We sell home appliances online, direct to the buyer, and want a round robot vacuum cleaner for flats and small houses. Our buyers have hard floors, short rugs and often a pet. They want dust, crumbs and hair gone each day without lifting a hand. They give up when a robot sticks under the sofa, falls downstairs, chokes on hair or arrives broken. Price matters very much: this is the cheap end of our range, but not a throw-away.

The robot must run under low furniture, sweep up to the skirting board beside it, turn round in a corner, notice obstacles and stop at stairs. Owners must be able to empty the bin and clear hair by hand, and change brushes, filter and battery with one screwdriver. It works indoors on dry floors at 5 to 40 °C.

It must use our existing charging dock: two sprung contacts that press up from below, 86 mm apart, and two 38 kHz infrared beams, one for each side of the approach.

| Item | Target or limit |
|---|---|
| Yearly volume | 100,000 |
| Body across, without bristles | at most 370 mm |
| Height | at most 90 mm |
| Mass, bin empty | at most 3.6 kg |
| Running time | 2.1 h at 17 W average |
| Suction | 1.4 kPa |
| Driving speed | at least 0.25 m/s |
| Dirt volume | at least 0.45 litre |
| Door sills | 10 mm |
| Push needed to notice furniture, front and flanks | at most 6 N |
| Foot on the middle of the lid | 300 N, no damage |
| Parcel drop, in its carton | 0.8 m |
| Charging | 19 V, 0.6 A; dock or 5.5 × 2.1 mm plug; full in 8 h |
| Safety | IEC 60335-2-2 |

The designer's answer:

**What sets the size**

The robot has to turn round where it stands. A square nose sweeps along a skirting board better, but at the 370 mm limit its corners lie 262 mm from the centre, and wedged in a corner it can't turn. So the body is round, 330 mm across, with two driven wheels on the centre line and a castor 120 mm ahead. Two side brushes do the corners. Their bristles reach 169 mm sideways, just past the body's 166.5 mm.

Energy comes next: 17 W for 2.1 h is 35.7 Wh. Three 18650 cells of 2.6 Ah hold 28 Wh and stop after 1.65 h. Four hold 14.4 V × 2.6 Ah = 37.4 Wh. Side by side they are 19.6 mm high, so they lie flat ahead of the axle, where their weight helps to keep the castor down. The main board lies above them.

The bin could lift out of the top or slide out of the rear. A top bin needs a large hole in the deck that must carry a foot, and it competes with the battery for the middle. I choose the rear. The roller then sits 30 mm behind the axle, right in front of the bin, and the dirt's path is one short port, 84 × 15 mm. The bin's plan is about 15,200 mm² and it is 49.5 mm high, 0.75 litre. Filter and lid box take 0.16, and the latch column and sloping heel 0.07, which leaves about 0.52 litre.

**Wheels that stay on the floor**

Each wheel sits on a swing arm that pivots 52 mm ahead of the axle and drops 25 mm. A tension spring pulls with about 15 N, 24 mm above the pivot. That gives 15 × 24 / 52 = 7 N at the tyre, about 8 N with the arm's own weight. A wheel carries about 14 N, so on a flat floor the arm rests on a rib of the top shell. When the belly hangs on a rug, the spring keeps the tyre pressed down.

A 10 mm sill needs 14 N × 24.5 mm = 0.34 N m at each 70 mm wheel, so I allow 0.4. The 370-size motor turns at 5,000 rpm and stalls at about 27 mN m. Two gear stages, 17:1, would ask 27 mN m of it, which is stall, and would race at 1 m/s. Three stages give 58:1. The motor then sees 0.4 / 58 / 0.8 = 8.6 mN m, and the wheel slows to 58 rpm, 0.21 m/s. At its rated 0.12 N m it turns at 78 rpm, 0.29 m/s. The gear case is the arm itself. Its gears alternate acetal and PA6, so that no plastic runs on itself, and the axle is 5 mm stainless steel in two sintered bushes.

On plain rubber that sill takes a grip of 24.5 / 25, nearly 1.0. So the tyre's grooves run straight across, 4 mm wide and 2.5 mm deep. A sharp edge sinks 2 mm into one, and the next lug stands on top of the sill. An edge rounded to 5 mm turns the force by only 24° of the 44° it leans, and still asks for a grip of about 0.4.

The castor's roller is only 20 mm across, so a 10 mm sill meets it at axle height. The fork's front is therefore a 45° ramp up to 19 mm.

Above about 0.19 N m at each wheel, by estimate, the drive starts to lift the castor, and a sill needs 0.34. The tail then sinks, so the roller's guard has two runners 3.5 mm above the floor, 1 mm below its wires. They catch the tail with at most 2 × 0.15 N m / 52 mm = 6 N, until the tyres are 3 mm up and the bin's underside takes over. Once the wheels are across, the runners slide over the sill. They bear about 10 N there and drag with 4 N at a friction of 0.4, while the tyres, pressed down with 8 N each, pull 8 N at a grip of 0.5. Without runners the 1 mm wires would have to bear all that.

**Sweeping and sucking**

The roller is 40 mm across and 130 mm long. At 1,300 rpm I allow 0.04 N m, 2 N of drag at the bristle tips, and 0.15 N m for a tuft of hair. Through 5.8:1, with gear losses, the peak is about 30 mN m at a motor that stalls at 52. The side brushes run at 160 rpm through 25:1. Their 0.08 N m peak is, again with losses, 3.7 mN m at the motor, against 13 at stall. Motor current shows a jam in either.

A floating roller head would follow deep carpet, but it needs a hinge and a flexible air seal. I fix the chamber to the chassis and accept poorer work on deep pile.

The fan's 56 mm impeller runs at 15,000 rpm, 44 m/s at its tip. Density times speed squared is 2.3 kPa, so 1.4 kPa asks for about 60% of that. A closed impeller can get there only if the air path is tight, so soft foam seals every port. The fan motor hangs between battery and roller, and a flat duct brings the air forward from the filter. The exhaust leaves through the left skirt. Three rubber grommets carry the fan.

**Touching furniture, and the dock**

The front half of the rim is a sprung bumper with 3.5 mm of travel. Two springs hold it out with 2 N. At 1.9 mm they add 0.4 N and the two switch levers 0.5 N, so it trips at about 3 N. Two prongs run in slots with a V at each end. A push from the side climbs the V, which rises 2.9 mm in 2.2, and so needs 2.9 × 2.9 / 2.2 = 3.8 N, but 6 N at a friction of 0.2 and 7.8 N at 0.3.

Seven infrared pairs look out through a black window, three look down for stairs, and two receivers beside a thin wall tell the dock's left beam from its right. The charging pads are 22 × 18 mm, to forgive a crooked arrival.

**A foot and a parcel**

Ribs under the deck form a grid. Two props stand 0.1 mm above the battery's roof and a floor rib, and with the bulkhead ahead of the bin they carry a foot past the fan. The arms' stops take it on to the wheels.

A 0.8 m drop stopped in 15 mm of packing is about 53 g. The 0.2 kg battery then pushes with 105 N, so its door has screws, not clips. The bin, about 0.25 kg, pulls with 130 N on a latch hook whose straight face is 30 × 1.5 mm: 3 MPa. These are averages; foam may peak at twice as much, for which door and hook must be worked out.

**Making, wiring and service**

At 100,000 a year nearly every housing is injection moulded, mostly in PC-ABS: draft on the tall walls, which are 1.7 to 3.8 mm thick, and notches that lean 3° where the mould halves shut on each other. Foam is die-cut. Motors, cells, switches, bushes, filter and screws are bought.

Wheel modules, side drives, roller drive and fan are built aside and dropped into the chassis from above; the bin slides in from the rear. The bumper's carrier goes on before the top shell, so that every plug on the main board goes in while it lies open. Sockets that take the same plug share a pin-out, so a swapped lead does no harm. Wheel leads bend near the pivots. The pack has a protection board, and a main switch and a slow fuse follow it.

The bin slides out by hand, the guard unclips to free the roller, and the castor pulls out. Each side brush has one screw and the battery door two, all for the same screwdriver; the filter's tray unclips from the bin's lid.

**Check against the brief**

- Across: met, 333 of 370 mm, over the buffer strip. Height: met, 80.3 of 90 mm, at the lid's crown.
- Mass: 3.2 kg is an estimate; to be weighed.
- Running time: 37.4 / 17 = 2.2 h on paper; to be tested. With every drive at rated torque it takes 29 W and lasts 1.3 h.
- Suction: to be tested; 60% is about the most such an impeller gives, so a shortfall needs a faster fan motor.
- Speed: met, 0.29 m/s at rated torque, against 0.25.
- Dirt volume: 0.52 litre of free room, but nearly half of it lies beside and above the filter tray; how much of that fills is to be tested. If less than 0.45 litre fits, the filter box must be flatter.
- Skirting: the bristles reach only 2 mm past the body's side, so the robot must run almost against the wall; to be tested. If it can't, the bristles must be longer.
- Sills: to be tested. On paper the torque suffices, 0.34 of 0.4 N m, and the tyre needs a grip of about 0.4 on an edge rounded to 5 mm, but more on a rounder one. At the foot of the sill the arms may also leave their stops and raise the body, for the spring holds each down with 8 × 52 = 416 N mm and the sill lifts it with 14 × 27.5 = 385. The runners may drag on rugs, so the robot must be tried on a 10 mm sill and on short rugs, and its springs or runners changed if it sticks.
- Push: 3 N ahead; to be tested. The flank may need 7.8 N, over the limit of 6, so its V must be eased to 45°, which takes 5.4 N at the same friction.
- Stairs: to be tested. The front sensor looks down 31 mm ahead of the castor's roller, so 0.29 m/s asks for braking at 1.4 m/s², besides any delay.
- 5 to 40 °C: not shown; the heat of pack, charger and motors must be measured at 40 °C.
- Foot, parcel drop and IEC 60335-2-2: to be tested.
- Charging: pads and jack fit. 2.6 Ah at 0.5 A is 5.2 h plus the final taper; to be tested.
- Volume: the processes suit it. Cost: not costed.

design.py (build123d, millimetres) builds the pieces and their assembly, and ends with product, the parts list, where each made piece names the folder of its shop programs. Its other words: bodies: what moves as one, the first standing still; joins: how the copies of a body hold; joints: a tree, each at 0 in the pose drawn; stops: copies that meet at the end of a range; couples: gears, screws, belts and cables; followers: pushed along until they touch; rolls: how it runs on the floor; springs: their two ends; cables: drawn only; order: each copy with the way it comes from, and how far; show: about six seconds of the product at work; along: threaded on before the wire is fixed; limbs: a latch, tab or flap that bends as part of its piece; yearly: how many are made in a year; spec: the ratings, loads, sizes and flows of such a product; drives: what moves each axis. Part 1 of 5:

FILE: design.py
"""Round robot vacuum cleaner with two sprung wheels, two side brushes, a roller, a fan and a rear bin.

It drives toward -y; its left side is +x. Every moulding is drawn with its mould opening along its own z.
"""
import math
from functools import cache

from build123d import *


# ---- Mouldings in general
THICK, WALL, THIN, DRAFT, DEEP_DRAFT = 3.0, 2.5, 2.0, 1.0, 0.6
WIDE_BLEND, BLEND, SMALL_BLEND = 1.5, 1.2, 0.8  # inside corners of the chassis; of walls; of ribs and thin walls
GATE_RELIEF = 0.5  # room for a gate's scar
SHUT_DRAFT = 3  # on the edges of notches and windows, where the mould's halves shut on each other
PLAY, RUN, TIGHT, LAND = 0.3, 0.15, 0.08, 2.6  # between mouldings; on a steel pin; press fit in plastic, and its length without draft
LEAD_IN = 0.4
SNUG = 0.99  # a pin's seat in the stiffer plastics, as a share of the pin
PIN_ROOM = 0.6  # beyond the end of a pin between two blind seats; ISO 2338 pins may be 0.5 over length
BOSS, PILOT, CLEAR = 6.4, 2.3, 3.2  # for 2.9 thread-forming screws, ISO 7049
PILOT_DEPTH = (8.5, 26)  # least and most, in the chassis's bosses
SMALL_BOSS, SMALL_PILOT, SMALL_CLEAR = 4.8, 1.75, 2.5  # for 2.2 thread-forming screws
TINY_BOSS, TINY_PILOT = 3.6, 1.25  # for 1.6 thread-forming screws
SPACER, SNAP_W, SNAP_T, BARB = (3.2, 6, 5), 6, 1.7, 0.8  # plain spacer for M3: bore, outside, length; snap arms
SIDES = (1, -1)  # left, right

# ---- Skin
BODY_R, RIM_R, LIP_R, LID_R, RIM_BLEND = 165, 155, 146, 141, 4
RIM_Z, CHAMFER_Z, BAND_Z, SEAM_Z, LEDGE_Z, CHIN_Z = 78, 69, 61.5, 36, 22, 16.2
DECK_Z, CEILING_Z, LID_Z, CROWN_Z = 74.8, 71.3, 78.2, 80.3
RING_Y, RING_IN, RING_OUT, RING_SEAT_Z, RING_Z = 12, 103.5, 110.5, 76.8, 79
RING_GATE_R = (RING_IN + RING_OUT) / 2
NOTCH = (38, 7)  # the finger notch inside the ring, at the rear
BUTTON_Y, BUTTON_D, BUTTON_Z, BUTTON_TRAVEL, BUTTON_FLANGE_Z = -121, 30, 78.6, 0.25, 73.3
BUMPER_GAP, BUMPER_TRAVEL, BUFFER_R = 4.5, 3.5, 166.5
LIP_LEDGE = ((0, 2.2), 303)  # middle and diameter of the ledge under the bumper's lip

# ---- Chassis
BELLY_Z, NOSE_Z, FLOOR = 12.5, 18.5, 3.5
BELLY_TOP, NOSE_TOP = BELLY_Z + FLOOR, NOSE_Z + FLOOR
HEEL_R, HEEL_Z = 145, 30  # the chamfer under the rear half
NOSE_R, NOSE_SHIFT, NOSE_RIM_Z, NOSE_SILL_Z = 154.5, 1.5, 48, 28
BELLY = [(124, 10), (124, -69.5), (86, -69.5), (55, -102.5)]
BELLY_INSIDE = (57.3, -100)  # inside, the belly's front slope lies behind the battery bay's wall
TOWERS = [(s * x, y) for s in SIDES for x, y in ((28, -141), (65, -72), (148, 14), (108, 84))]
TOWER_Z, TOWER_D, TOWER_BORE, SPIGOT = 62, 10, 6.2, 1.5
TOWER_PLAY, TOWER_CLEAR, LOCATING_TOWER = 1, 3.6, TOWERS[2]  # round the top shell's bosses; screw holes ISO 273 coarse; this tower and its twin locate the shell
RIB = 2.6
ROOT_BLEND = RIB / 4
FLOOR_RIBS = [(27, -141, 27, -24.3, 42), (52, -99, 52, -24.3, 42), (65, -89, 65, -24.3, 42), (76, -72, 76, -24.3, 42),  # ends and top, on the left side
              (27, -108, 56, -108, 30), (0, -89, 65, -89, 42), (0, -72, 88, -72, 40), (52, -49, 76, -49, 42), (40, -24.3, 96, -24.3, 40),
              (120, 39.4, 162, 39.4, 30), (136, 39.4, 136, 73, 44), (136, 57, 162, 57, 44), (97, 73, 160, 73, 56), (108, 84, 160, 84, 56), (97, 111, 160, 111, 56), (108, 73, 108, 130, 56)]
DECK_RIBS, DECK_RIB_Z = [(33, -121, 80, -121), *((0, -y, x, -y) for x, y in ((101.5, 104), (115, 88), (126, 72), (112, 55), (97, 36))),  # a grid, for the foot that treads on the robot
                         *((x, -y, x, -36) for x, y in ((16, 104), (33, 121), (49, 137), (65, 130), (81, 120), (97, 108)))], 65.1
REAR_RIBS = [(65, -36, 65, 56), (-65, -36, -65, 56), (-49, -36, -49, 44), (-33, -36, -33, 15), (-16, -36, -16, -10), (-93, -10, -16, -10), (-93, 15, -33, 15), (-93, 40, -49, 40), (65, -10, 93, -10)]
DECK_PROPS, PROP_W = [(-20, -30, 39.9), (65, -24.3, 42.1)], 9  # with the bulkhead they carry that foot past the fan, into the chassis
GRILLE_AT, GRILLE_SLOTS, GRILLE_PITCH, GRILLE_SLOT = (116, 55), 6, 5, (2.4, 20)  # it vents the inside, and lets the buzzer be heard
ROCKER_AT, ROCKER_Z, ROCKER_CUT, ROCKER_WELL = (-116, 56), 18, (19.2, 13), (26, 20)  # cut-out for a 21 x 15 rocker switch
JACK_AT, JACK_PANEL = (-158, 29, 42), (18, 51)  # M8 socket for a 5.5 x 2.1 plug
PAD_AT, PAD, PAD_T, PAD_TAB, PAD_Z = (43, -124), (22, 18), 0.4, (5, 3), 16  # on plinths, below the bumper's chin

# ---- Battery, four 18650 cells side by side with the protection board across their ends
CELL_D, PACK, PACK_Y = 18.6, (75.4, 70.5, 19.6), -59.6
BATTERY_BAY, BATTERY_ROOF_Z = (38.6, -95.7, -23.5), 36.3
DOOR, DOOR_T, DOOR_CORNER, DOOR_SCREW_X = (50, -97.5, -22.3), 2.7, 8, 45.5
DOOR_ROOF_Z = BELLY_Z + DOOR_T + THIN
PLUG_POCKET, PACK_SOCKET_AT, PACK_SOCKET, PACK_PLUG_Z = (-48.8, -52), (-43.2, -33), (9.9, 4.6), 25.3  # beside the pack, under the door

# ---- Gears: module, teeth, profile shift
PRESSURE_ANGLE, BACKLASH = 20, 0.06
MOTOR_PINION, PINION_W = (0.5, 12, 0.3), 4
GEAR_WEB, AXLE_GEAR_WEB, ROLLER_GEAR_WEB = 1.8, 2.3, 2.2
KNURL_TIGHT, SHAFT_TIGHT = 0.01, 0.02  # bores on knurled shafts and pins, and on the plain shaft of the roller motor
WHEEL_STAGES = [(MOTOR_PINION, (0.5, 48, -0.3)), ((0.5, 12, 0.3), (0.5, 50, -0.3)), ((0.8, 12, 0.3), (0.8, 42, -0.3))]
SIDE_STAGES = [(MOTOR_PINION, (0.5, 60, -0.3)), ((0.5, 11, 0.35), (0.5, 55, -0.35))]
ROLLER_STAGES = [((0.6, 12, 0.3), (0.6, 54, -0.3)), ((0.8, 21, 0), (0.8, 27, 0))]
WHEEL_STEPS, SIDE_STEPS, ROLLER_STEPS = ([a[0] * (a[1] + b[1]) / 2 for a, b in stages] for stages in (WHEEL_STAGES, SIDE_STAGES, ROLLER_STAGES))

# ---- Motors: can diameter and length, boss diameter and height, shaft diameter and length, screw radius and thread
WHEEL_MOTOR = (24.4, 30.8, 6.4, 1.7, 2, 7, 8.5, 2.5)
SIDE_MOTOR = (32, 19.5, 6.4, 1.7, 2, 6.6, 9, 2)
ROLLER_MOTOR = (27.7, 37.8, 10, 2, 2.3, 12, 8, 2.5)
FAN_MOTOR = (24.4, 24, 6.4, 1.7, 2.3, 9.5, 8.5, 2)
MOTOR_TAP, MOTOR_SEAT = 3.2, {2: THIN, 2.5: THIN + 0.4}  # depth that a screw may take; thickness under its head, by its size

# ---- Wheel modules; heights run outboard from the arm plate's inner face
WHEEL_D, WHEEL_W, WHEEL_X, HUB_R, TREAD, LUGS = 70, 18, 100, 28, 2.5, 30
ARM_X, ARM_SLOPE, ARM_DROP, ARM_W = 119, 6, 30, 17.4
ARM_PINS, ARM_L = (WHEEL_STEPS[0], sum(WHEEL_STEPS[:2])), sum(WHEEL_STEPS)
AXLE_Z = WHEEL_D / 2
PIVOT_Y, PIVOT_Z = -ARM_L * math.cos(math.radians(ARM_SLOPE)), AXLE_Z + ARM_L * math.sin(math.radians(ARM_SLOPE))
ARM_HEAD_R, ARM_FOOT_R, ARM_WALL = 15.2, 19.9, 1.8
ARM_LAYERS, GEAR_PIN, GEAR_PIN_Z = [(2.6, 5.6), (6.0, 9.5), (9.9, 15.0)], (2, 14), (1, 2.9)
ARM_SCREWS = [(36.5, 15.6), (36.5, -15.6), (-11, 14)]
SLEEVE_L, JOURNAL_D, JOURNAL_L, SADDLE_X, SADDLE_SPAN, CAP_W = 32, 28, 6.5, 90.2, 37, 5.5
PIVOT_POST, PIVOT_BOSS_L = (137.2, 141, 12), 9.8
HORN_R, HORN_L, HORN_D, SPRING_X, ANCHOR_Y, WHEEL_SPRING_D, WHEEL_SPRING_WIRE = 24, 8.2, 4.5, 125.3, 32, 6.5, 0.8
FINGER_R, FINGER_ANGLE, FINGER_D, FINGER_L = 20.5, 32, 4, 11
AXLE_FIT, AXLE_KNURL, AXLE_NECK, HUB_GRIP = 0.04, (7, 14.5), (4.5, 12), 7  # the hub grips the neck's knurled end
AXLE_D, AXLE_SPAN, AXLE_SCREW, AXLE_TAP = 5, (-14.5, 20.5), 2, 5
WHEEL_BUSH, BUSH_AT = (5, 9, 5), (1, 15.2)
WHEEL_OPENING = [(98.8, -46.5), (118.4, -46.5), (118.4, -56), (137.1, -56), (137.1, -17.5), (141.2, -17.5), (141.2, 9), (137.1, 9), (137.1, 22), (119.5, 22), (119.5, 38), (100.4, 38), (98.8, 36.4)]
WELL, WELL_WALL_Z, STOP_RIB_L = (98.7, 139, -28, 38.1), 44, 16  # inner faces of the wall round a wheel
LIFT_SWITCH_AT = (106, -59.1, 16.5)

# ---- Lever microswitch 12.8 x 6.5 x 5.8
SWITCH, SWITCH_PITCH, SWITCH_HOLE, SWITCH_HINGE = (12.8, 6.5, 5.8), 6.5, 2, (-5.4, 5.3, 2.9)
LIFT_LEVER, BUMP_LEVER = (10.8, 12.5, 10.5), (17, 13, 11.5)  # length, angle at rest and travel; each switches at about half of its travel

# ---- Side brushes
SIDE_AT, BRISTLE_R, BRISTLE_W, BRISTLE_D = (103, -86), 66, 15, 3
SIDE_ANGLES, SIDE_TURNS = (220, -40), ((0, 270), (-360 / SIDE_STAGES[1][1][1], 180))  # case; gear and hub on it
SIDE_PIN, SIDE_L = SIDE_STEPS[1], sum(SIDE_STEPS)
SIDE_EARS = [(-20.6, 0), (50, 12), (50, -12)]
SIDE_TOP_Z, SIDE_LAYERS, SIDE_NECK_Z, SIDE_JOURNAL = 33, [(29.4, 32.4), (24.6, 28.8)], 17.5, 8
SQUARE, HUB_Z, HUB_ARM_R, HUB_SOCKET_Z, TUFT_Z, TUFT_DIP, TUFT_ROOT, TUFT_BEND = 5.5, (6.5, 12, 17.2), 20, 11, 8.4, 11, 7, 1.8

# ---- Roller, its chamber and drive
ROLLER_Y, ROLLER_Z, ROLLER_R, ROLLER_L = 30, 20, 20, 130
CORE_R, CORE_BORE, CORE_FLAT, PLUG_L, DISC_D = 9.5, 6.3, 4.8, 7, 24
BLADE_T, BLADE_HEAD, BLADE_ROOT = 1.5, 3.6, (6.5, 8.1)
TUFTS, TUFT_PITCH, TUFT_SWEEP, TUFT_D, TUFT_TIP = 15, 8.6, 70, 2.5, 6.8
ROLLER_BEARING, IDLE_CAP, IDLE_SEAT_X = (3, 7, 3), (13, 68.3, 77.3), 73
CHAMBER_X, CHAMBER_R, CHAMBER_Z, CHAMBER_EAR_Z, BULKHEAD_Y = (-77.5, 85.3), 21.5, 9, 24, 64
CHAMBER_EARS = [(90.7, 14), (90.7, 55), (-86, 55), (-26, 0.5)]
CHAMBER_OPENING = [(-88, 175), (-88, 64.5), (-78.6, 64.5), (-78.6, 46), (-95, 46), (-95, -12), (-76, -12), (-76, 5.5), (85.8, 5.5), (85.8, 64.5), (88, 64.5), (88, 175)]
DRIVE_X, DRIVE_ANGLE, DRIVE_W, DRIVE_LAYERS = -78, 25, 14.4, [(7.8, 11.8), (2.4, 7.4)]
DRIVE_PIN, DRIVE_L, DRIVE_BOSS, DRIVE_JOURNAL = ROLLER_STEPS[1], sum(ROLLER_STEPS), 16, 7.8
# The roller's flanged sintered bush
FLANGED_BORE = 8  # shaft diameter
FLANGED_OD = 12  # outside diameter
FLANGED_L = 8  # length in all, flange included
FLANGED_FLANGE = 16  # flange diameter
FLANGED_T = 2  # flange thickness
FLANGED_CH = 0.4  # chamfers
DRIVE_BOSS_Z = THIN - FLANGED_L + FLANGED_T  # the bush's flange stops here
DRIVE_SCREWS = [(16, 24), (29, 21), (33, -17.5)]
GUARD_Z, GUARD_WINDOW, GUARD_WIRE = 6.5, (68, 12.3, 51), 1
WIRE_X, WIRE_Z, WIRE_Y, WIRE_BEND, WIRE_FOLD = 2.5 * TUFT_PITCH, 5, (10, 60.8), 1.5, 2
RUNNER_X, RUNNER_Y, RUNNER_Z = 71, (10, 55), 3.5  # under the guard, between its hooks and clips
GUARD_HOOKS, GUARD_HOOK_Z = [(-71, 8.6), (68.6, 8.6)], 16.4
DRIVE_TAB, IDLE_TAB = (7.8, 8.15), (6.3, 6.55)  # the guard's tabs, ahead of and behind the roller's axis; their rear edges keep the hooks in
CLIP_X, CLIP_W, CLIP_Y, CLIP_Z, CLIP_T = 70.5, 8, (54.7, 61.5), (14, 25), 1.8  # the guard's U-springs: both legs' outsides, barb and top
SQUEEGEE_Y, SQUEEGEE_L, SQUEEGEE_T, SQUEEGEE_TIP = 56.4, 126, 1.6, (43.5, 0.5)

# ---- Air path: width, height, height of centre, corner radius
DIRT_PORT, AIR_PORT, BIN_PORT, EXHAUST_PORT = (84, 15, 33.5, 4), (80, 9, 61, 2.5), (80, 6, 59.5, 2.5), (22, 10, 52.4, 1)
GASKET_RIM, SLIM_RIM, GASKET_T = 4, 3, 3  # all seals are soft polyurethane foam, 4 kPa at 30% squeeze
BEAD = (1.2, 0.9, 1.1)  # the bin's sealing beads: distance from the port, width, height
FAN_AT, VOLUTE_AT, VOLUTE_R, OUTLET = (26, -7.5), (23, -3.5), 37, (74, 6.5)
FAN_Z, DUCT_Z, DUCT_TOP, DUCT_MOUTH, DUCT_NOSE_R, INLET_D = 44.8, 57.5, 67, (43.5, 59.2), 21, 30
FAN_EARS, GROMMET = [(-20, -12), (50, -38), (66.5, -2)], (6, 9, 12, 6)  # bore, groove, outside, height
GROMMET_Z, GROMMET_GRIP = FAN_Z + (THIN - GROMMET[3]) / 2, GROMMET[3] - 0.3
DUCT_SCREWS, DUCT_LID_SCREWS = [(-9, -25.8), (59.6, -16.8), (62, 34.6)], [(-45.2, 52), (45.9, 46), (6.7, -19.2), (48.4, -11)]
IMPELLER_D, IMPELLER_Z, VANES, VANE_T, SHEET = 56, (49, 55.2), 7, 1.4, 1.2
HEAD_SINK = 0.8  # of the duct lid's screws
EXHAUST = [(76, 3.5), (95, 3.5), (95, 42), (175, 42), (175, 70.5), (108, 70.5), (98, 60.4), (76, 60.4)]  # round the left wheel's hood, out to the skirt
EXHAUST_Z, EXHAUST_SCREWS, EXHAUST_Y = (44.2, 71.1), [(89.8, 33), (136, 57)], OUTLET[1] + 13.25
VENT_Y, VENT_SLOTS, VENT_PITCH, VENT_SLOT, MUFFLER_X, MUFFLER = 56.25, 5, 5, (3.2, 18, 56, 1), 120, (24.6, 24.8, 6)  # the foam stands under the flat part of the deck

# ---- Bin
BAY_X, BAY_WALL_Z, BIN_Y, BIN_Z, BIN_TOP, BIN_WALL, BIN_SIDE = 95, 67, 67.2, 68, 70.3, 2.5, 3.8
FILTER, FILTER_Y, FILTER_Z, PREFILTER_T, PLEATS, TRAY_WALL = (120, 48, 8), 101, 45, 3, 19, 1.8
FILTER_PORT, SEAL_W, SEAL_T, SEAL_LAP, SEAL_SQUEEZE = (FILTER[0] - 2 * GASKET_RIM, FILTER[1] - 2 * GASKET_RIM, FILTER_Y, 1), 3, 2, 0.7, 0.6
FILTER_TOP = FILTER_Z + FILTER[2]
BOX_Z = FILTER_TOP + SEAL_T - SEAL_SQUEEZE  # the foot of the filter box under the lid
TRAY_CLIP_X, TRAY_CLIP_Z, TRAY_CLIP_W, TRAY_CLIP_T = 64.6, 57, 10, 1.4
HINGE_Y, HINGE_X, HINGE_PIN, LID_OPEN, BIN_TRAVEL = 64.2, (48, 64, 72), (2, 20), 100, 115  # the lid's knuckle, then the bin's lug
CATCH_X, CATCH_Y, CATCH_Z, CATCH_W, CATCH_T, CATCH_BITE, CATCH_TAB_Y, CATCH_OPEN, NICHE_W = 30.4, 146.7, 54, (8.4, 15.8), 1.6, 1, 157.5, 6, 24
FLAP, FLAP_ROOT_Z, FLAP_OPEN = (90, 23, 0.5), 42, 65
LATCH_W, LATCH_Y, LATCH_Z, LATCH_TRAVEL, LATCH_FLOOR_Z, HOOK_Y, HOOK_PLAY = 30, (146.5, 161.2), 45.5, 3.5, 37, 150.3, 0.2
LATCH_SPRING_Y, LATCH_SPRING_D, THUMB_W, THUMB_Y = 153.5, 6, 24.2, 164.2
LATCH_BITE, LATCH_PRONG_Y, LATCH_COLUMN = 2.5, (149, 158.7), 3.2
HOOK_LAND, HOOK_LEAD = 0.4, (0.8, 1)  # the hook's top, and the chamfer behind it that leads it up past the catch: width and height

# ---- Bumper inside; angles are measured from straight ahead
SKIRT_R, FLANGE_R, CARRIER_RIB_Z = 163.1, 150.5, 55
BUMPER_TOWERS, BUMPER_TOWER_R, BUMPER_TOWER_D = [s * a for s in SIDES for a in (7, 38, 81)], 158.3, 7.6
EYES, EYE_R, SENSOR = (0, 28, -28, 52, -52, 74, -74), 158.8, (16, 8, 1)
EYE_PAIR, EYE_DIVIDER = 8, 2.6  # from lamp to receiver; the black wall between them
HOOD, DOCK_BOARD, DOCK_PAIR, DOCK_DROP, DOCK_PEGS = (14.2, 5), (18, 12, 1), 6.6, 1.5, [(0, -2), (0, 2)]  # the dock receivers' hood: width and depth
PRONG_AT, PRONG = (147.4, -10), (3.4, 6)
BUMPER_SWAY, SWAY_RAMP, END_TRAVEL = 2.5, 2.9, 4.3  # sideways travel, the way back that it causes, and the travel of either end
BUMP_SWITCH_AT, BUMP_WALL = (41, -136.5, 29), (47.5, 64)
BUMP_SPRING_AT, BUMP_SEAT_Y, BUMP_SPRING_D, SMALL_WIRE = (60, -129.4, 33), -146, 6.5, 0.45
CLIFFS, CLIFF_NOSE, CLIFF_SEAT, CLIFF_EAR = [(0, -145.2, 0), (142.4, -26.5, -90), (-142.4, -26.5, -90)], (16.4, 6.8), 3.4, (12.3, 0)
CLIFF_PANE, CLIFF_TRAY = (6, 4.4, 1), (SENSOR[0] + 2.8, SENSOR[1] + 2.7)

# ---- Castor
CASTOR_Y, CASTOR_TRAIL, CASTOR_D, CASTOR_W, CASTOR_WELL_D = -120, 6, 20, 14, 34.6
FORK_Z, CASTOR_THRUST_Z, CASTOR_ROOF_Z, CASTOR_BOSS_Z, FORK_CHEEK, RAMP_TOP = 21, 26.8, 29.3, 41.8, 3.3, (-16, 19)
STEM, CASTOR_PIN = (4, 21.8, 6, 1.2), (3, 20, 5, 1.2)  # shank and its length, head and its height
STEM_Z, STEM_GROOVE, CASTOR_SLIT_Z = 21.8, (3.2, 39.9, 41.8), 32.5

# ---- Boards
BOARD, BOARD_Y, BOARD_Z, BOARD_T = (118, 86), -91, 46, 1.6
BOARD_POSTS = [(52, -78), (-52, -78), (26, -126), (-26, -126), (0, -53)]
PH, XH = (2, 4.5, 6, 8, 0.55), (2.5, 5.75, 7, 9.8, 0.525)  # JST connectors: pitch, width, height of socket and of plug, pins off the middle
# Sockets that take the same plug have the same pin-out, so that swapped leads do no harm
SOCKETS = {"battery": (XH, 5, 27, -56, 0), "switch": (XH, 4, 11, -56, 0), "roller": (XH, 2, -28, -55, 0), "jack": (PH, 3, -17, -55, 0), "fan": (PH, 5, 43, -56, 0),  # kind, ways, x, y, turn
           "pads": (PH, 3, 0, -120, 0), "front cliff": (PH, 4, 0, -129.5, 0), "button": (PH, 7, 16, -110, 0), "bumper": (PH, 12, -14, -110, 0),
           **{f"{name} {use}": (kind, ways, s * x, y, turn) for name, s in zip(("left", "right"), SIDES)
              for use, kind, ways, x, y, turn in (("wheel", PH, 6, 54.5, -64, 90), ("lift", PH, 2, 54.5, -87, 90), ("cliff", PH, 4, 54.5, -97.5, 90), ("brush", XH, 2, 54.5, -108, 90),
                                                  ("bump", PH, 2, 44, -129.5, 0))}}
KEY_BOARD, KEY_BOARD_Z, KEY_SCREW_X, KEY_WIRES, TACT_H = (58, 18), 67.6, 24, (12, -6.5), 5


# ==== Drawing aids

def polar(radius, degrees):
    return radius * math.cos(math.radians(degrees)), radius * math.sin(math.radians(degrees))


def lean(height, draft=DEEP_DRAFT):
    """How far a drafted wall leans over a height."""
    return height * math.tan(math.radians(draft))


def outline(points, corner=0):
    with BuildSketch() as sketch:
        Polygon(*points, align=None)
        if corner:
            fillet(sketch.vertices(), corner)
    return sketch.face()


def box(x0, x1, y0, y1, corner=0):
    return outline([(x0, y0), (x1, y0), (x1, y1), (x0, y1)], corner)


def oblong(at, size, corner=0):
    return box(at[0] - size[0] / 2, at[0] + size[0] / 2, at[1] - size[1] / 2, at[1] + size[1] / 2, corner)


def disc(at, d):
    return Face(Wire.make_circle(d / 2)).moved(Pos(at[0], at[1]))


def belted(*discs):
    """The outline of a belt round the circles (x, y, r), taken anticlockwise."""
    pairs = list(zip(discs, discs[1:] + discs[:1]))
    ways = [math.atan2(b[1] - a[1], b[0] - a[0]) - math.acos((a[2] - b[2]) / math.dist(a[:2], b[:2])) for a, b in pairs]
    on = lambda c, t: (c[0] + c[2] * math.cos(t), c[1] + c[2] * math.sin(t))
    edges = []
    for k, (a, b) in enumerate(pairs):
        sweep = (ways[k] - ways[k - 1]) % math.tau
        edges += [Edge.make_three_point_arc(on(a, ways[k - 1]), on(a, ways[k] - sweep / 2), on(a, ways[k])), Edge.make_line(on(a, ways[k]), on(b, ways[k]))]
    return Face(Wire(edges))


def prism(face, z0, z1):
    return Solid.extrude(face.moved(Pos(0, 0, z0)), (0, 0, z1 - z0))


def drafted(face, z0, z1, draft=DRAFT):
    """A prism that has the outline at z0 and narrows toward z1."""
    solid = Solid.extrude_taper(face, (0, 0, abs(z1 - z0)), draft)
    return (solid if z1 > z0 else solid.mirror(Plane.XY)).moved(Pos(0, 0, z0))


def shutting(face, z0, z1):
    """A notch or window whose steel comes from z0 and shuts on the other half; it has the outline at its tip z1."""
    return drafted(Face(face.outer_wire().offset_2d(lean(abs(z1 - z0), SHUT_DRAFT), Kind.INTERSECTION)), z0, z1, SHUT_DRAFT)


def rod(at, d, z0, z1):
    return Solid.make_cylinder(d / 2, abs(z1 - z0), Plane((at[0], at[1], min(z0, z1))))


def post(at, d, z0, z1, draft=DEEP_DRAFT):
    """A drafted boss or core pin from z0, which is d across at its tip z1."""
    return Solid.make_cone(d / 2 + lean(abs(z1 - z0), draft), d / 2, abs(z1 - z0), Plane((at[0], at[1], z0), x_dir=(1, 0, 0), z_dir=(0, 0, z1 - z0)))


def footed(at, d, floor, tip, draft=DEEP_DRAFT):
    """A boss with a blend round its root."""
    height, blend = abs(tip - floor), SMALL_BLEND
    r = d / 2 + lean(height - blend, draft)
    with BuildPart() as boss:
        with BuildSketch(Plane.XZ):
            with BuildLine():
                Polyline((r, blend), (d / 2, height), (0, height), (0, -THICK), (r + blend, -THICK), (r + blend, 0))
                RadiusArc((r + blend, 0), (r, blend), blend)
            make_face()
        revolve(axis=Axis.Z)
    return boss.part.moved(Pos(*at, floor) * Rot(0 if tip > floor else 180, 0, 0))


def pilot(at, d, mouth, bottom):
    """A cored hole for a thread-forming screw; it has its size 4 below the mouth."""
    return post(at, d - 2 * lean(abs(bottom - mouth) - 4), mouth, bottom)


def seat(at, d, mouth, bottom):
    """A cored seat for a pin or bush: a straight land at its bottom, and draft from there to the mouth."""
    land = bottom + math.copysign(LAND, mouth - bottom)
    return turned([(0, mouth), (d / 2 + lean(abs(mouth - land), DRAFT), mouth), (d / 2, land), (d / 2, bottom), (0, bottom)]).moved(Pos(at[0], at[1]))


def lead_in(at, d, mouth, bottom):
    """The chamfer at the mouth of a hole."""
    return post(at, d - 0.2, mouth, mouth + math.copysign(LEAD_IN + 0.1, bottom - mouth), 45)


def rib(x0, y0, x1, y1, z0, z1):
    return drafted(box(x0 - RIB / 2, x1 + RIB / 2, y0 - RIB / 2, y1 + RIB / 2), z0, z1, DEEP_DRAFT)


def cross_rod(y, z, d, x0, x1):
    return Solid.make_cylinder(d / 2, abs(x1 - x0), Plane((min(x0, x1), y, z), z_dir=(1, 0, 0)))


def across(face, x0, x1):
    """An outline in y and z, drawn out along x."""
    return prism(face, x0, x1).moved(Location(Plane.YZ))


def turned(profile, start=0, sweep=360):
    """A profile of radii and heights, turned about z."""
    return Solid.revolve(outline(profile).moved(Location(Plane.XZ)), sweep, Axis.Z).moved(Rot(0, 0, start))


def port(size, y0, y1):
    """A round-cornered air port that narrows from y0 toward y1."""
    return drafted(oblong((0, size[2]), size[:2], size[3]), -y0, -y1, DEEP_DRAFT).moved(Location(Plane.XZ))


def side_port(size, y, x0, x1):
    """The same, in a side wall."""
    return port(size, -x0, -x1).moved(Pos(0, y) * Rot(0, 0, 90))


def paired(*solids):
    """Features of the left side, with their twins on the right."""
    return [*solids, *(s.mirror(Plane.YZ) for s in solids)]


def round_front(angles, *solids):
    """Features drawn straight ahead, repeated round the front."""
    return [s.moved(Rot(0, 0, a)) for a in angles for s in solids]


def join(*solids):
    add(list(solids))


def cut(*solids):
    add(list(solids), mode=Mode.SUBTRACT)


def inside_corners(shape, shortest=0, turn=50):
    """The edges in which two faces meet in a hollow corner that turns by more than an angle."""
    sides, found = {}, ShapeList()
    for face in shape.faces():
        for edge in face.edges():
            sides.setdefault(edge, []).append(face)
    for edge, pair in sides.items():
        if len(pair) == 2 and edge.length > shortest:
            first, second = (face.normal_at(edge @ 0.5) for face in pair)
            if first.get_angle(second) > turn and first.cross(second).dot(edge % 0.5) < 0:
                found.append(edge)
    return found


def round_tip(core, radius):
    """A core that points up, rounded round its tip."""
    return core.fillet(radius, core.edges().group_by(Axis.Z)[-1])


def teeth(gear, turn=0):
    """An involute outline, with a tooth at the angle turn."""
    module, count, shift = gear
    angle, pitch = math.radians(PRESSURE_ANGLE), module * count / 2
    base, tip, root = pitch * math.cos(angle), pitch + module * (1 + shift), pitch - module * (1.25 - shift)
    involute = lambda r: math.tan(a := math.acos(min(base / r, 1))) - a
    half = lambda r: math.degrees((math.pi / 2 + 2 * shift * math.tan(angle) - BACKLASH / module) / count + involute(pitch) - involute(r))
    foot, edges = max(base, root), []
    for k in range(count):
        at, step = turn + 360 * k / count, 360 / count
        rising, falling = ([polar(r, at + way * half(r)) for r in (foot, (foot + tip) / 2, tip)[::-way]] for way in (-1, 1))
        edges += [Edge.make_three_point_arc(*rising), Edge.make_line(rising[-1], falling[0]), Edge.make_three_point_arc(*falling)]
        gap = [polar(r, a) for r, a in ((foot, at + half(foot)), (root, at + half(foot)), (root, at + step - half(foot)), (foot, at + step - half(foot)))]
        edges += [Edge.make_line(a, b) for a, b in zip(gap, gap[1:]) if math.dist(a, b) > 1e-6]
    return Face(Wire(edges))


def root_d(gear):
    return gear[0] * (gear[1] - 2.5 + 2 * gear[2])


def ring(at, outer, inner, z0, z1):
    return turned([(inner / 2, z0), (outer / 2, z0), (outer / 2, z1), (inner / 2, z1)]).moved(Pos(at[0], at[1]))


ORIGIN = (0, 0)


# ==== Where the units lie

ARM_WAY = (0, *polar(1, -ARM_SLOPE))
ARMS = [Location(Plane((s * ARM_X, PIVOT_Y, PIVOT_Z), x_dir=ARM_WAY, z_dir=(s, 0, 0))) for s in SIDES]
SIDE_DRIVES = [Pos(s * SIDE_AT[0], SIDE_AT[1]) * Rot(0, 0, a) for s, a in zip(SIDES, SIDE_ANGLES)]
DRIVE = Location(Plane((DRIVE_X, ROLLER_Y, ROLLER_Z), x_dir=(0, *polar(1, 180 - DRIVE_ANGLE)), z_dir=(-1, 0, 0)))
ROLLER = DRIVE * Pos(0, 0, DRIVE_X)
FLIP = Rot(0, 180, 0)


def spot(place, x=0, y=0, z=0):
    return tuple((place * Pos(x, y, z)).position)


HORN_AT = spot(ARMS[0], 0, HORN_R)[1:]
FINGER_AT = polar(FINGER_R, FINGER_ANGLE + ARM_SLOPE - 90)
SIDE_BOSSES = [spot(place, *ear)[:2] for place in SIDE_DRIVES for ear in SIDE_EARS]
SADDLE_BOSSES = [(s * SADDLE_X, PIVOT_Y + t * SADDLE_SPAN / 2) for s in SIDES for t in SIDES]
DOOR_SCREWS = [(s * DOOR_SCREW_X, PACK_Y) for s in SIDES]
KEY_SCREWS = [(s * KEY_SCREW_X, BUTTON_Y) for s in SIDES]
BUMPER_SCREWS = [polar(BUMPER_TOWER_R, a - 90) for a in BUMPER_TOWERS]
CLIFF_PLACES = [Pos(x, y, NOSE_TOP) * Rot(0, 0, a) for x, y, a in CLIFFS]
CLIFF_SCREWS, CLIFF_TOP = [spot(place, *CLIFF_EAR)[:2] for place in CLIFF_PLACES], CLIFF_SEAT + SENSOR[2]
VENTS = [VENT_Y + VENT_PITCH * (k - (VENT_SLOTS - 1) / 2) for k in range(VENT_SLOTS)]
SWITCH_SCREWS = [(s * x + t * SWITCH_PITCH / 2, y, z) for x, y, z in (BUMP_SWITCH_AT, LIFT_SWITCH_AT) for s in SIDES for t in SIDES]
CHAMBER_TABS = [spot(DRIVE, *at)[1:] for at in DRIVE_SCREWS[:2]]
TUFT_PLACES = [Pos(0, 0, (k - TUFTS // 2) * TUFT_PITCH) * Rot(0, 0, row + TUFT_SWEEP * (0.5 - abs(k - TUFTS // 2) / (TUFTS // 2))) * Rot(0, 90, 0) for row in (0, 180) for k in range(TUFTS)]
BRISTLE_PLACES = [Rot(0, 0, a) * Pos(HUB_ARM_R, 0, TUFT_Z) * Rot(0, 90 + TUFT_DIP, 0) for a in (0, 120, 240)]


# ==== Chassis

def heel_profile(inset, top):
    """Radii and heights of the rear half: belly, chamfer and skirt."""
    side = inset * THICK / FLOOR
    return [(0, BELLY_Z + inset), (HEEL_R - inset / 2, BELLY_Z + inset), (BODY_R - 0.1 - side, HEEL_Z + inset / 2), (BODY_R + lean(top - SEAM_Z, DRAFT) - side, top), (0, top)]


def tub(inset, rear_top, front_top):
    """The chassis as one lump, inset from its outside; an inset lump has its edges rounded."""
    side, belly = inset * THICK / FLOOR, [*BELLY[:-1], BELLY_INSIDE] if inset else BELLY
    with BuildPart() as nose:
        add(post((0, NOSE_SHIFT), 2 * (NOSE_R - 0.2 - 0.75 * side), front_top, NOSE_Z + inset))
        add(drafted(outline([(-x, y) for x, y in belly] + belly[::-1], 8), NOSE_Z + 2 * inset, BELLY_Z + inset, 30))
        add(prism(box(-200, 200, -200, side + 0.8), 0, front_top), mode=Mode.INTERSECT)
        fillet(inside_corners(nose.part), WIDE_BLEND)
        if inset:
            fillet(nose.edges().filter_by(lambda edge: (edge @ 0.5).Y < 0 and (abs((edge @ 0.5).Z - BELLY_Z - inset) < 0.01 or edge.length > BODY_R and (edge @ 0.5).Z < front_top - 1)), WIDE_BLEND)
    with BuildPart() as lump:
        with BuildSketch(Plane.XZ.rotated((0, 0, -10))):
            Polygon(*heel_profile(inset, rear_top), align=None)
            if inset:
                fillet(vertices().filter_by(lambda v: v.X > 1 and v.Y < rear_top - 1), inset)
        revolve(axis=Axis.Z, revolution_arc=200)
        add(drafted(box(-200, 200, side, 200), rear_top, 0), mode=Mode.INTERSECT)
        add(nose.part)
    return lump.part


def chassis_openings():
    """What is cut through the floor from above."""
    edge = BAY_X + lean(CHAMFER_Z - BELLY_TOP)
    bay = drafted(box(-edge, edge, BULKHEAD_Y - 1, 180), CHAMFER_Z, BELLY_TOP, DEEP_DRAFT)
    return [bay.fillet(SMALL_BLEND / 2, bay.edges().group_by(Axis.Z)[0].filter_by(Axis.Y)), drafted(outline(CHAMBER_OPENING), BELLY_TOP, BELLY_Z - 1),
            *paired(drafted(outline(WHEEL_OPENING), NOSE_TOP + 1, BELLY_Z - 1))]


def chassis_passes():
    """Windows in the floor, through which the mould reaches the underside of the bumper springs' pegs."""
    x, y, z = BUMP_SPRING_AT
    return paired(shutting(box(x - 1.2, x + 1.2, y - 7.2, y + 0.1), NOSE_Z, z - 2.5))


def chassis_hollows():
    """What opens downward: battery bay with its plug's pocket and the door's seat, castor and switch wells, the towers' bores."""
    x, front, rear = BATTERY_BAY
    bay = outline([(-x, front), (x, front), (x, rear), (PLUG_POCKET[0], rear), PLUG_POCKET, (-x, PLUG_POCKET[1])], 1.5)
    relief = outline([(front - 1.6, BELLY_Z), (front - 1.5, NOSE_Z + 1), (front + 1, NOSE_TOP + 4), (front + 1, BELLY_Z)])  # cores out the belly's step, and leads the pack in
    return [round_tip(drafted(bay, BELLY_Z, BATTERY_ROOF_Z), SMALL_BLEND), across(relief, -x, x) & drafted(box(2 - x, x - 2, 2 * front, 0), BELLY_Z, BATTERY_ROOF_Z),
            prism(door_outline(PLAY), BELLY_Z, BELLY_Z + DOOR_T),
            round_tip(post((0, CASTOR_Y), CASTOR_WELL_D, BELLY_Z - 1, CASTOR_ROOF_Z, DRAFT), BLEND), drafted(oblong(ROCKER_AT, ROCKER_WELL, 2), BELLY_Z, ROCKER_Z, 5),
            *(post(at, TOWER_BORE, BELLY_Z - 1, TOWER_Z - WALL) for at in TOWERS), *chassis_passes()]


def well_wall(hood):
    """The wall round a wheel; the hood above it also closes the outboard side."""
    inboard, outboard, front, rear = WELL
    end = [(outboard, rear), (outboard, front - 14), (outboard + THICK, front - 14), (outboard + THICK, rear + THICK)] if hood else [(ARM_X + 2, rear), (ARM_X + 2, rear + RIB)]
    wall = outline([(inboard - THICK, front), (inboard, front), (inboard, rear), *end, (inboard - THICK, end[-1][1])])
    return wall.fillet_2d(WIDE_BLEND, wall.vertices().filter_by(lambda v: abs(v.Y - rear) < 0.01 and (hood or v.X < ARM_X)))


def nose_notches():
    """Room in the front wall for the bumper's towers, switches, springs and receivers, and for the arms' pivot screws."""
    top, towers = NOSE_RIM_Z + 1, []
    for angle in BUMPER_TOWERS:  # each stays 1 clear wherever the bumper goes
        aside, back = abs(math.sin(math.radians(angle))), math.cos(math.radians(angle))
        room, travel = BUMPER_TOWER_D / 2 + 1.4, (BUMPER_TRAVEL + END_TRAVEL) / 2
        half, depth = room + BUMPER_SWAY * back + travel * aside, room + BUMPER_SWAY * aside + travel * back
        towers += round_front([angle], shutting(box(-half, half, -BODY_R, depth - BUMPER_TOWER_R), top, NOSE_Z))
    inner, outer = BUMP_WALL[0] - BUMPER_SWAY - 1, BUMP_WALL[1] + BUMPER_SWAY + 2
    return [*towers, shutting(box(-inner - 2, inner + 2, -160, -130), top, NOSE_SILL_Z),
            *paired(*(shutting(box(*notch), top, sill) for *notch, sill in ((inner, outer, -160, -128, NOSE_TOP), (128, 160, -73.6, -43.4, NOSE_SILL_Z), (140, 170, -2.8, 12, SEAM_Z))),
                    shutting(box(inner, outer, -160, BUMP_SEAT_Y + BUMPER_TRAVEL), top, NOSE_Z))]  # the floor's edge stops the bumper beside each switch


def blend_reliefs():
    """The wall's blend is left off where the pivot posts and the jack's panel run into it."""
    nose = post((0, NOSE_SHIFT), 2 * (NOSE_R - WALL + 0.3), NOSE_RIM_Z, NOSE_TOP) & prism(oblong((PIVOT_POST[1], PIVOT_Y), (20, PIVOT_POST[2] + 3)), NOSE_TOP, NOSE_RIM_Z)
    heel = turned(heel_profile(FLOOR - 0.3, SEAM_Z + 1), 150, 30) & prism(oblong(JACK_AT, (20, JACK_PANEL[0] + 3)), HEEL_Z - 1, SEAM_Z + 1)
    return [*paired(nose), heel]


def prong_slot():
    """A V at each end centres the bumper; the front one turns a push from the side into a move to the rear. Its tail lets one end of the bumper go further."""
    (x, y), r, half = PRONG_AT, PRONG[0] / 2, (PRONG[1] - PRONG[0]) / 2
    corners = [(PLAY, -half), (BUMPER_SWAY, SWAY_RAMP - half), (BUMPER_SWAY, SWAY_RAMP + half), (PLAY, BUMPER_TRAVEL + half)]
    diamond = belted(*((x + u, y + v, r) for u, v in corners + [(-u, v) for u, v in corners[::-1]]))
    return [prism(face, NOSE_Z - 1, NOSE_TOP + 1) for face in (diamond, box(x - r - RUN, x + r + RUN, y, y + END_TRAVEL + half + r, r))]


def tower_sockets():
    """A close socket locates the top shell, a slot across from it clocks the shell, and the others stand clear."""
    (x, y), close, wide = LOCATING_TOWER, BOSS + PLAY, BOSS + TOWER_PLAY
    slot = belted(*((s * (wide - close) / 2 - x, y, close / 2) for s in SIDES))
    return [prism({(x, y): disc(at, close), (-x, y): slot}.get(at, disc(at, wide)), TOWER_Z, TOWER_Z + SPIGOT) for at in TOWERS]


def pad_plinth(inset):
    """The floor steps down under a charging pad."""
    return drafted(oblong(PAD_AT, (PAD[0] + 8 - inset / 2, PAD[1] + 5 - 2 * inset), 5 - inset), NOSE_Z + inset, PAD_Z + inset, 20)


def castor_socket():
    """The stem's bore; four fingers at its top snap into the stem's groove."""
    r, lip, top = (STEM[0] + RUN) / 2, (STEM_GROOVE[0] + RUN) / 2, CASTOR_BOSS_Z
    bore = [(0, CASTOR_THRUST_Z), (r + LEAD_IN, CASTOR_THRUST_Z), (r, CASTOR_THRUST_Z + LEAD_IN), (r, top - 1.9), (lip, top - 1), (lip, top - 0.5), (r, top - 0.1), (r, top), (0, top)]
    return [turned(bore).moved(Pos(0, CASTOR_Y)), *(shutting(oblong((0, CASTOR_Y), size), top, CASTOR_SLIT_Z) for size in ((9, 1), (1, 9)))]


def chassis_room(reach, rim):
    """What stands on the floor ends in the middle of the tub's wall, and above the rim at the radius reach."""
    return tub(FLOOR / 2, rim, rim) + post(ORIGIN, 2 * reach, rim - 1, CHAMFER_Z)


def chassis_frame():
    """The left half of the ribs, walls, towers and battery bay, rounded where they meet each other."""
    low, bay = BELLY_Z + FLOOR / 2, BATTERY_BAY
    with BuildPart() as frame:
        join(drafted(box(BAY_X - 1, BAY_X + 3.3, BULKHEAD_Y + 0.5, 140), low, BAY_WALL_Z, DEEP_DRAFT), drafted(well_wall(False), low, WELL_WALL_Z, DEEP_DRAFT),
             drafted(box(SADDLE_X - 1.7, SADDLE_X + 1.7, PIVOT_Y - SADDLE_SPAN / 2, PIVOT_Y + SADDLE_SPAN / 2), low, PIVOT_Z, DEEP_DRAFT),
             *(rib(*ends, low, top) for *ends, top in FLOOR_RIBS), *(post(at, TOWER_D, low, TOWER_Z + SPIGOT) for at in TOWERS[1:4]), *(post(at, BOSS, low, PIVOT_Z) for at in SADDLE_BOSSES[:2]),
             drafted(box(-bay[0], bay[0] + FLOOR, bay[1] - FLOOR, bay[2] + THICK, 4), low, BATTERY_ROOF_Z + FLOOR))
        split(bisect_by=Plane.YZ)
        fillet(inside_corners(frame.part, 5, 20).filter_by(lambda edge: abs((edge % 0.5).Z) > 0.9), WIDE_BLEND)
        add(prism(box(bay[0], DOOR[0] + 2, DOOR[1] + DOOR_CORNER, bay[2] - 1), low, DOOR_ROOF_Z))
    return frame.part

@cache
def make_chassis():
    low, high, bay = BELLY_Z + FLOOR / 2, NOSE_Z + FLOOR / 2, BATTERY_BAY
    spring_x, spring_y, spring_z = BUMP_SPRING_AT
    stop_y = PIVOT_Y + polar(FINGER_R, FINGER_ANGLE - ARM_DROP)[1] - FINGER_D / 2 + 0.1
    within = chassis_room(BODY_R - 5, SEAM_Z - 1)
    # Screw bosses, each with the height of its floor and of its top
    bosses = [*((at, NOSE_TOP, SIDE_TOP_Z - WALL) for at in SIDE_BOSSES), *((at, BELLY_TOP, CHAMBER_EAR_Z) for at in CHAMBER_EARS), *((at, BELLY_TOP, EXHAUST_Z[0]) for at in EXHAUST_SCREWS),
              *zip(BOARD_POSTS, (DOOR_ROOF_Z, DOOR_ROOF_Z, NOSE_TOP, NOSE_TOP, BATTERY_ROOF_Z + FLOOR), [BOARD_Z] * len(BOARD_POSTS))]
    with BuildPart() as chassis:
        # The tub with its notches and room for the cliff hoods; the frame, blended along its roots
        add(tub(0, SEAM_Z, NOSE_RIM_Z))
        cut(tub(FLOOR, SEAM_Z + 1, NOSE_RIM_Z + 1))
        cut(*nose_notches(), *(drafted(oblong(ORIGIN, [s + 1 for s in CLIFF_TRAY], 1.5), NOSE_RIM_Z - NOSE_TOP, 0, DEEP_DRAFT).moved(place) for place in CLIFF_PLACES))
        notched = [edge.center() for edge in inside_corners(chassis.part)]
        join(*paired(chassis_frame() & within))
        fillet(inside_corners(chassis.part).filter_by(lambda edge: edge.center().Z < SEAM_Z - 1.1 and edge.center() not in notched), ROOT_BLEND)
        join(*paired(pad_plinth(0)))
        cut(*paired(pad_plinth(FLOOR)), *blend_reliefs())
        # Front towers, pivot posts, spring anchors and seats, stops
        join(*paired(footed(TOWERS[0], TOWER_D, NOSE_TOP, TOWER_Z + SPIGOT),
                     drafted(box(*PIVOT_POST[:2], PIVOT_Y - PIVOT_POST[2] / 2, PIVOT_Y + PIVOT_POST[2] / 2), high, PIVOT_Z + 5.5, DEEP_DRAFT),
                     drafted(box(SPRING_X - 1.7, SPRING_X + 1.7, ANCHOR_Y - 8, ANCHOR_Y + 5.8), low, HORN_AT[1] - WHEEL_SPRING_D / 2 - 0.2, DEEP_DRAFT),
                     drafted(box(SPRING_X - 1.7, SPRING_X + 1.7, ANCHOR_Y, ANCHOR_Y + 7.5), low, HEEL_Z, DEEP_DRAFT),
                     drafted(box(SPRING_X - 1.15, SPRING_X + 1.15, ANCHOR_Y, ANCHOR_Y + 4), HORN_AT[1] - 5, CEILING_Z - 0.6, DEEP_DRAFT),
                     drafted(box(ARM_X - 4.6, ARM_X - 1.2, stop_y - 5, stop_y), low, NOSE_TOP),
                     drafted(box(spring_x - 4, spring_x + 4, spring_y - 0.2, spring_y + 3), high, spring_z + 4.5),
                     drafted(box(spring_x - 1.1, spring_x + 1.1, spring_y - 7, spring_y + 1), spring_z - 2.5, spring_z + 2.5)))
        # The jack's panel, the battery plug's pocket, the door's roof, castor well, switch well, screw bosses
        join(drafted(box(JACK_AT[0] - 0.2, JACK_AT[0] + WALL + 0.2, JACK_AT[1] - JACK_PANEL[0] / 2, JACK_AT[1] + JACK_PANEL[0] / 2), low, JACK_PANEL[1], DEEP_DRAFT) & chassis_room(BODY_R - 3.5, SEAM_Z),
             drafted(box(PLUG_POCKET[0] - THICK, -bay[0], PLUG_POCKET[1] - THICK, bay[2] + WALL, 1), low, BATTERY_ROOF_Z + THIN),
             prism(box(-DOOR[0] - 1.5, DOOR[0] + 1.5, DOOR[1] + 1, DOOR[1] + DOOR_CORNER + 1, 1), low, DOOR_ROOF_Z), *paired(prism(box(bay[0] - 2, DOOR[0] + 1.5, bay[2] - 1.5, DOOR[2] + 1.5, 1), low, DOOR_ROOF_Z)),
             footed((0, CASTOR_Y), CASTOR_WELL_D + 2 * THIN, NOSE_TOP, CASTOR_ROOF_Z + WALL, DRAFT), footed((0, CASTOR_Y), STEM[0] + 2.5, CASTOR_ROOF_Z + WALL, CASTOR_BOSS_Z),
             drafted(oblong(ROCKER_AT, [s + 2 * WALL for s in ROCKER_WELL], 4), low, ROCKER_Z + THIN, 5),
             *(footed(at, BOSS, floor, top) & within if floor == BELLY_TOP else footed(at, BOSS, floor, top) for at, floor, top in bosses), *(post(at, SMALL_BOSS, low, NOSE_TOP + 2) for at in DOOR_SCREWS),
             *(post(at, SMALL_BOSS, high, NOSE_TOP + CLIFF_TOP - THIN) for at in CLIFF_SCREWS), *(post(at, TINY_BOSS, high if at[2] > NOSE_TOP else low, at[2]) for at in SWITCH_SCREWS),
             # The fan's grommets go over spigots, on which their screws stop, and rest on crossed ribs
             *(post(at, GROMMET[0] - 0.1, low + 0.5, GROMMET_Z + GROMMET_GRIP - LEAD_IN) for at in FAN_EARS),
             *(drafted(oblong(at, size), low + 0.5, GROMMET_Z, DEEP_DRAFT) for at in FAN_EARS for size in ((GROMMET[2] - 1, THIN + 0.2), (THIN + 0.2, GROMMET[2] - 1))),
             *(post(at, GROMMET[0] - 0.1 - 2 * LEAD_IN, GROMMET_Z + GROMMET_GRIP - LEAD_IN, GROMMET_Z + GROMMET_GRIP, 45) for at in FAN_EARS))
        cut(*chassis_openings(), *chassis_hollows())
        join(*paired(prism(box(BAY_X - 6.5, BAY_X + 0.5, BIN_Y - 2.5, BIN_Y + 0.1), low, BELLY_TOP + 2.8),  # the bin's stops
                     drafted(box(BAY_X - 5.7, BAY_X - 2.7, BULKHEAD_Y - 7, BULKHEAD_Y + 1), low, CHAMBER_EAR_Z, DEEP_DRAFT)),  # the bulkhead's feet
             post((0, CASTOR_Y), STEM[0] + 4, CASTOR_ROOF_Z, CASTOR_THRUST_Z))
        # Saddles and pivot holes of the arms, the jack's hole, and the other holes and slots
        cut(*paired(cross_rod(PIVOT_Y, PIVOT_Z, JOURNAL_D + PLAY, SADDLE_X - 5, SADDLE_X + 5), cross_rod(PIVOT_Y, PIVOT_Z, SPACER[1] + RUN, PIVOT_POST[0] - 1, PIVOT_POST[1] + 1)),
            cross_rod(*JACK_AT[1:], 8.2, JACK_AT[0] - 1, JACK_AT[0] + 4),
            *(pilot(at, PILOT, top, max(min(floor - 1, top - PILOT_DEPTH[0]), top - PILOT_DEPTH[1])) for at, floor, top in bosses), *(pilot(at, PILOT, PIVOT_Z, BELLY_TOP if at[1] > PIVOT_Y else NOSE_Z + 1) for at in SADDLE_BOSSES),
            *(pilot(at, SMALL_PILOT, BELLY_Z + DOOR_T, NOSE_TOP + 0.5) for at in DOOR_SCREWS), *(rod(at, TOWER_CLEAR, TOWER_Z - 4, TOWER_Z) for at in TOWERS),
            *tower_sockets(), *castor_socket(), *(pilot(at, PILOT, GROMMET_Z + GROMMET_GRIP, GROMMET_Z - 21) for at in FAN_EARS),
            *(pilot(at, SMALL_PILOT, NOSE_TOP + CLIFF_TOP - THIN, NOSE_Z + 0.9) for at in CLIFF_SCREWS), *(pilot(at, TINY_PILOT, at[2], at[2] - 6) for at in SWITCH_SCREWS),
            prism(oblong(PACK_SOCKET_AT, [s + 0.2 for s in PACK_SOCKET]), BATTERY_ROOF_Z - 1, BATTERY_ROOF_Z + 4), prism(oblong(ROCKER_AT, ROCKER_CUT), ROCKER_Z - 1, ROCKER_Z + 3),
            *(prism(oblong((GRILLE_AT[0] + GRILLE_PITCH * (k - (GRILLE_SLOTS - 1) / 2), GRILLE_AT[1]), GRILLE_SLOT, 1), BELLY_Z - 1, BELLY_TOP + 1) for k in range(GRILLE_SLOTS)),
            *(prism(oblong(ORIGIN, CLIFF_NOSE, 1), -FLOOR - 1, 1).moved(place) for place in CLIFF_PLACES),
            *paired(rod(SIDE_AT, SIDE_JOURNAL + 2 * THIN + PLAY, NOSE_Z - 1, NOSE_TOP + 1),
                    *prong_slot(),
                    *(prism(oblong((PAD_AT[0] + s * (PAD[0] + PAD_T + 0.6) / 2, PAD_AT[1]), (1.4, PAD_TAB[0] + PLAY)), PAD_Z - 1, NOSE_TOP + 1) for s in SIDES)))
    return chassis.part


def door_outline(grow=0):
    x, front, rear = DOOR[0] + grow, DOOR[1] - grow, DOOR[2] + grow
    return outline([(-x, rear), (-x, front + DOOR_CORNER), (DOOR_CORNER - x, front), (x - DOOR_CORNER, front), (x, front + DOOR_CORNER), (x, rear)], 2)


def make_battery_door():
    with BuildPart() as door:
        add(prism(door_outline(), 0, DOOR_T))
        with Locations(*[Pos(*at) * FLIP for at in DOOR_SCREWS]):
            CounterBoreHole(SMALL_CLEAR / 2, 2.4, DOOR_T / 2)
    return door.part


def make_battery_pad():
    with BuildPart() as pad:
        with BuildSketch():
            RectangleRounded(PACK[0] - 10, PACK[1] - 25, 3)
        extrude(amount=2)
    return pad.part


def make_charging_pad(folded=True):
    """Its two tabs pass through the floor and are folded over it."""
    t, r, x = PAD_T, PAD_T, PAD[0] / 2 + 0.3
    with BuildPart() as pad:
        with BuildSketch(Plane.XZ):
            with BuildLine():
                top = FLOOR + t if folded else FLOOR + t + PAD_TAB[1] - t
                tabs = [(x + t - PAD_TAB[1], top), (x + t, top)] if folded else [(x + t, top)]
                path = [*tabs, (x + t, -t), (-x - t, -t), *((-u, v) for u, v in tabs[::-1])]
                inner = [(x + t - PAD_TAB[1], top - t), (x, top - t)] if folded else [(x, top)]
                back = [*((-u, v) for u, v in inner), (-x, 0), (x, 0), *inner[::-1]]
                Polyline(*path, *back, close=True)
            make_face()
            fillet([v for v in vertices() if abs(v.Y + t) < 1e-6], r + t)
            fillet([v for v in vertices() if abs(v.Y) < 1e-6 and abs(abs(v.X) - x) < 1e-6], r)
        extrude(amount=PAD_TAB[0] / 2, both=True)
        add(prism(oblong(ORIGIN, (PAD[0] - 2, PAD[1]), 2), -t, 0))
    return pad.part


def make_cliff_hood():
    """A black tray for a sensor board. Lamp and receiver each have a tunnel and a pane; the wall between them runs from the board to the outer face."""
    pane, sill = (EYE_PAIR / 2, 0), CLIFF_PANE[2] - FLOOR
    with BuildPart() as hood:
        add(drafted(oblong(ORIGIN, CLIFF_TRAY, 1.5), CLIFF_TOP, 0))
        join(drafted(oblong(ORIGIN, [s - 0.2 for s in CLIFF_NOSE], 1), 0, -FLOOR), prism(box(SENSOR[0] / 2 + 0.5, CLIFF_EAR[0] + 2.6, -2.6, 2.6, 0.8), CLIFF_TOP - THIN, CLIFF_TOP))
        cut(rod(CLIFF_EAR, SMALL_CLEAR, 0, CLIFF_TOP), prism(oblong(ORIGIN, (SENSOR[0] + 0.2, SENSOR[1] + 0.2)), CLIFF_SEAT, CLIFF_SEAT + 2),
            *paired(prism(box(EYE_DIVIDER / 2, SENSOR[0] / 2 - 0.6, 0.4 - SENSOR[1] / 2, SENSOR[1] / 2 - 0.4), 1.2, CLIFF_SEAT),
                    drafted(oblong(pane, [s - 0.6 for s in CLIFF_PANE[:2]]), 1.2, sill), prism(oblong(pane, [s + 0.1 for s in CLIFF_PANE[:2]], 0.5), -FLOOR, sill)))
    return hood.part


def make_cliff_window():
    with BuildPart() as pane:
        with BuildSketch():
            RectangleRounded(*CLIFF_PANE[:2], 0.5)
        extrude(amount=CLIFF_PANE[2])
    return pane.part


# ==== Top shell, lid and button

def rear_half():
    """The skirt's narrow ends stand square: the parting crosses them from the outside to the inside."""
    return prism(box(-200, 200, 0, 200), SEAM_Z, RIM_Z + 1)


def shell_notches():
    """The doorways of the bin and of the charging jack."""
    return [prism(box(-BAY_X - 0.8, BAY_X + 0.8, 110, 180), SEAM_Z - 1, CEILING_Z), shutting(box(-170, JACK_AT[0] - 1, JACK_AT[1] - 6.2, JACK_AT[1] + 6.2), SEAM_Z - 1, JACK_AT[2] + 6.5)]


def shell_vents():
    """The exhaust's slots in the skirt, behind the left wheel."""
    return [side_port(VENT_SLOT, y, BODY_R + 2, math.sqrt(BODY_R ** 2 - y * y) - 6) for y in VENTS]


def deck_prop(at, root, foot):
    """Two crossed ribs, rounded where they meet."""
    with BuildPart() as prop:
        join(*(drafted(oblong(at, size), root, foot, DEEP_DRAFT) for size in ((PROP_W, RIB), (RIB, PROP_W))))
        fillet(inside_corners(prop.part), SMALL_BLEND)
    return prop.part
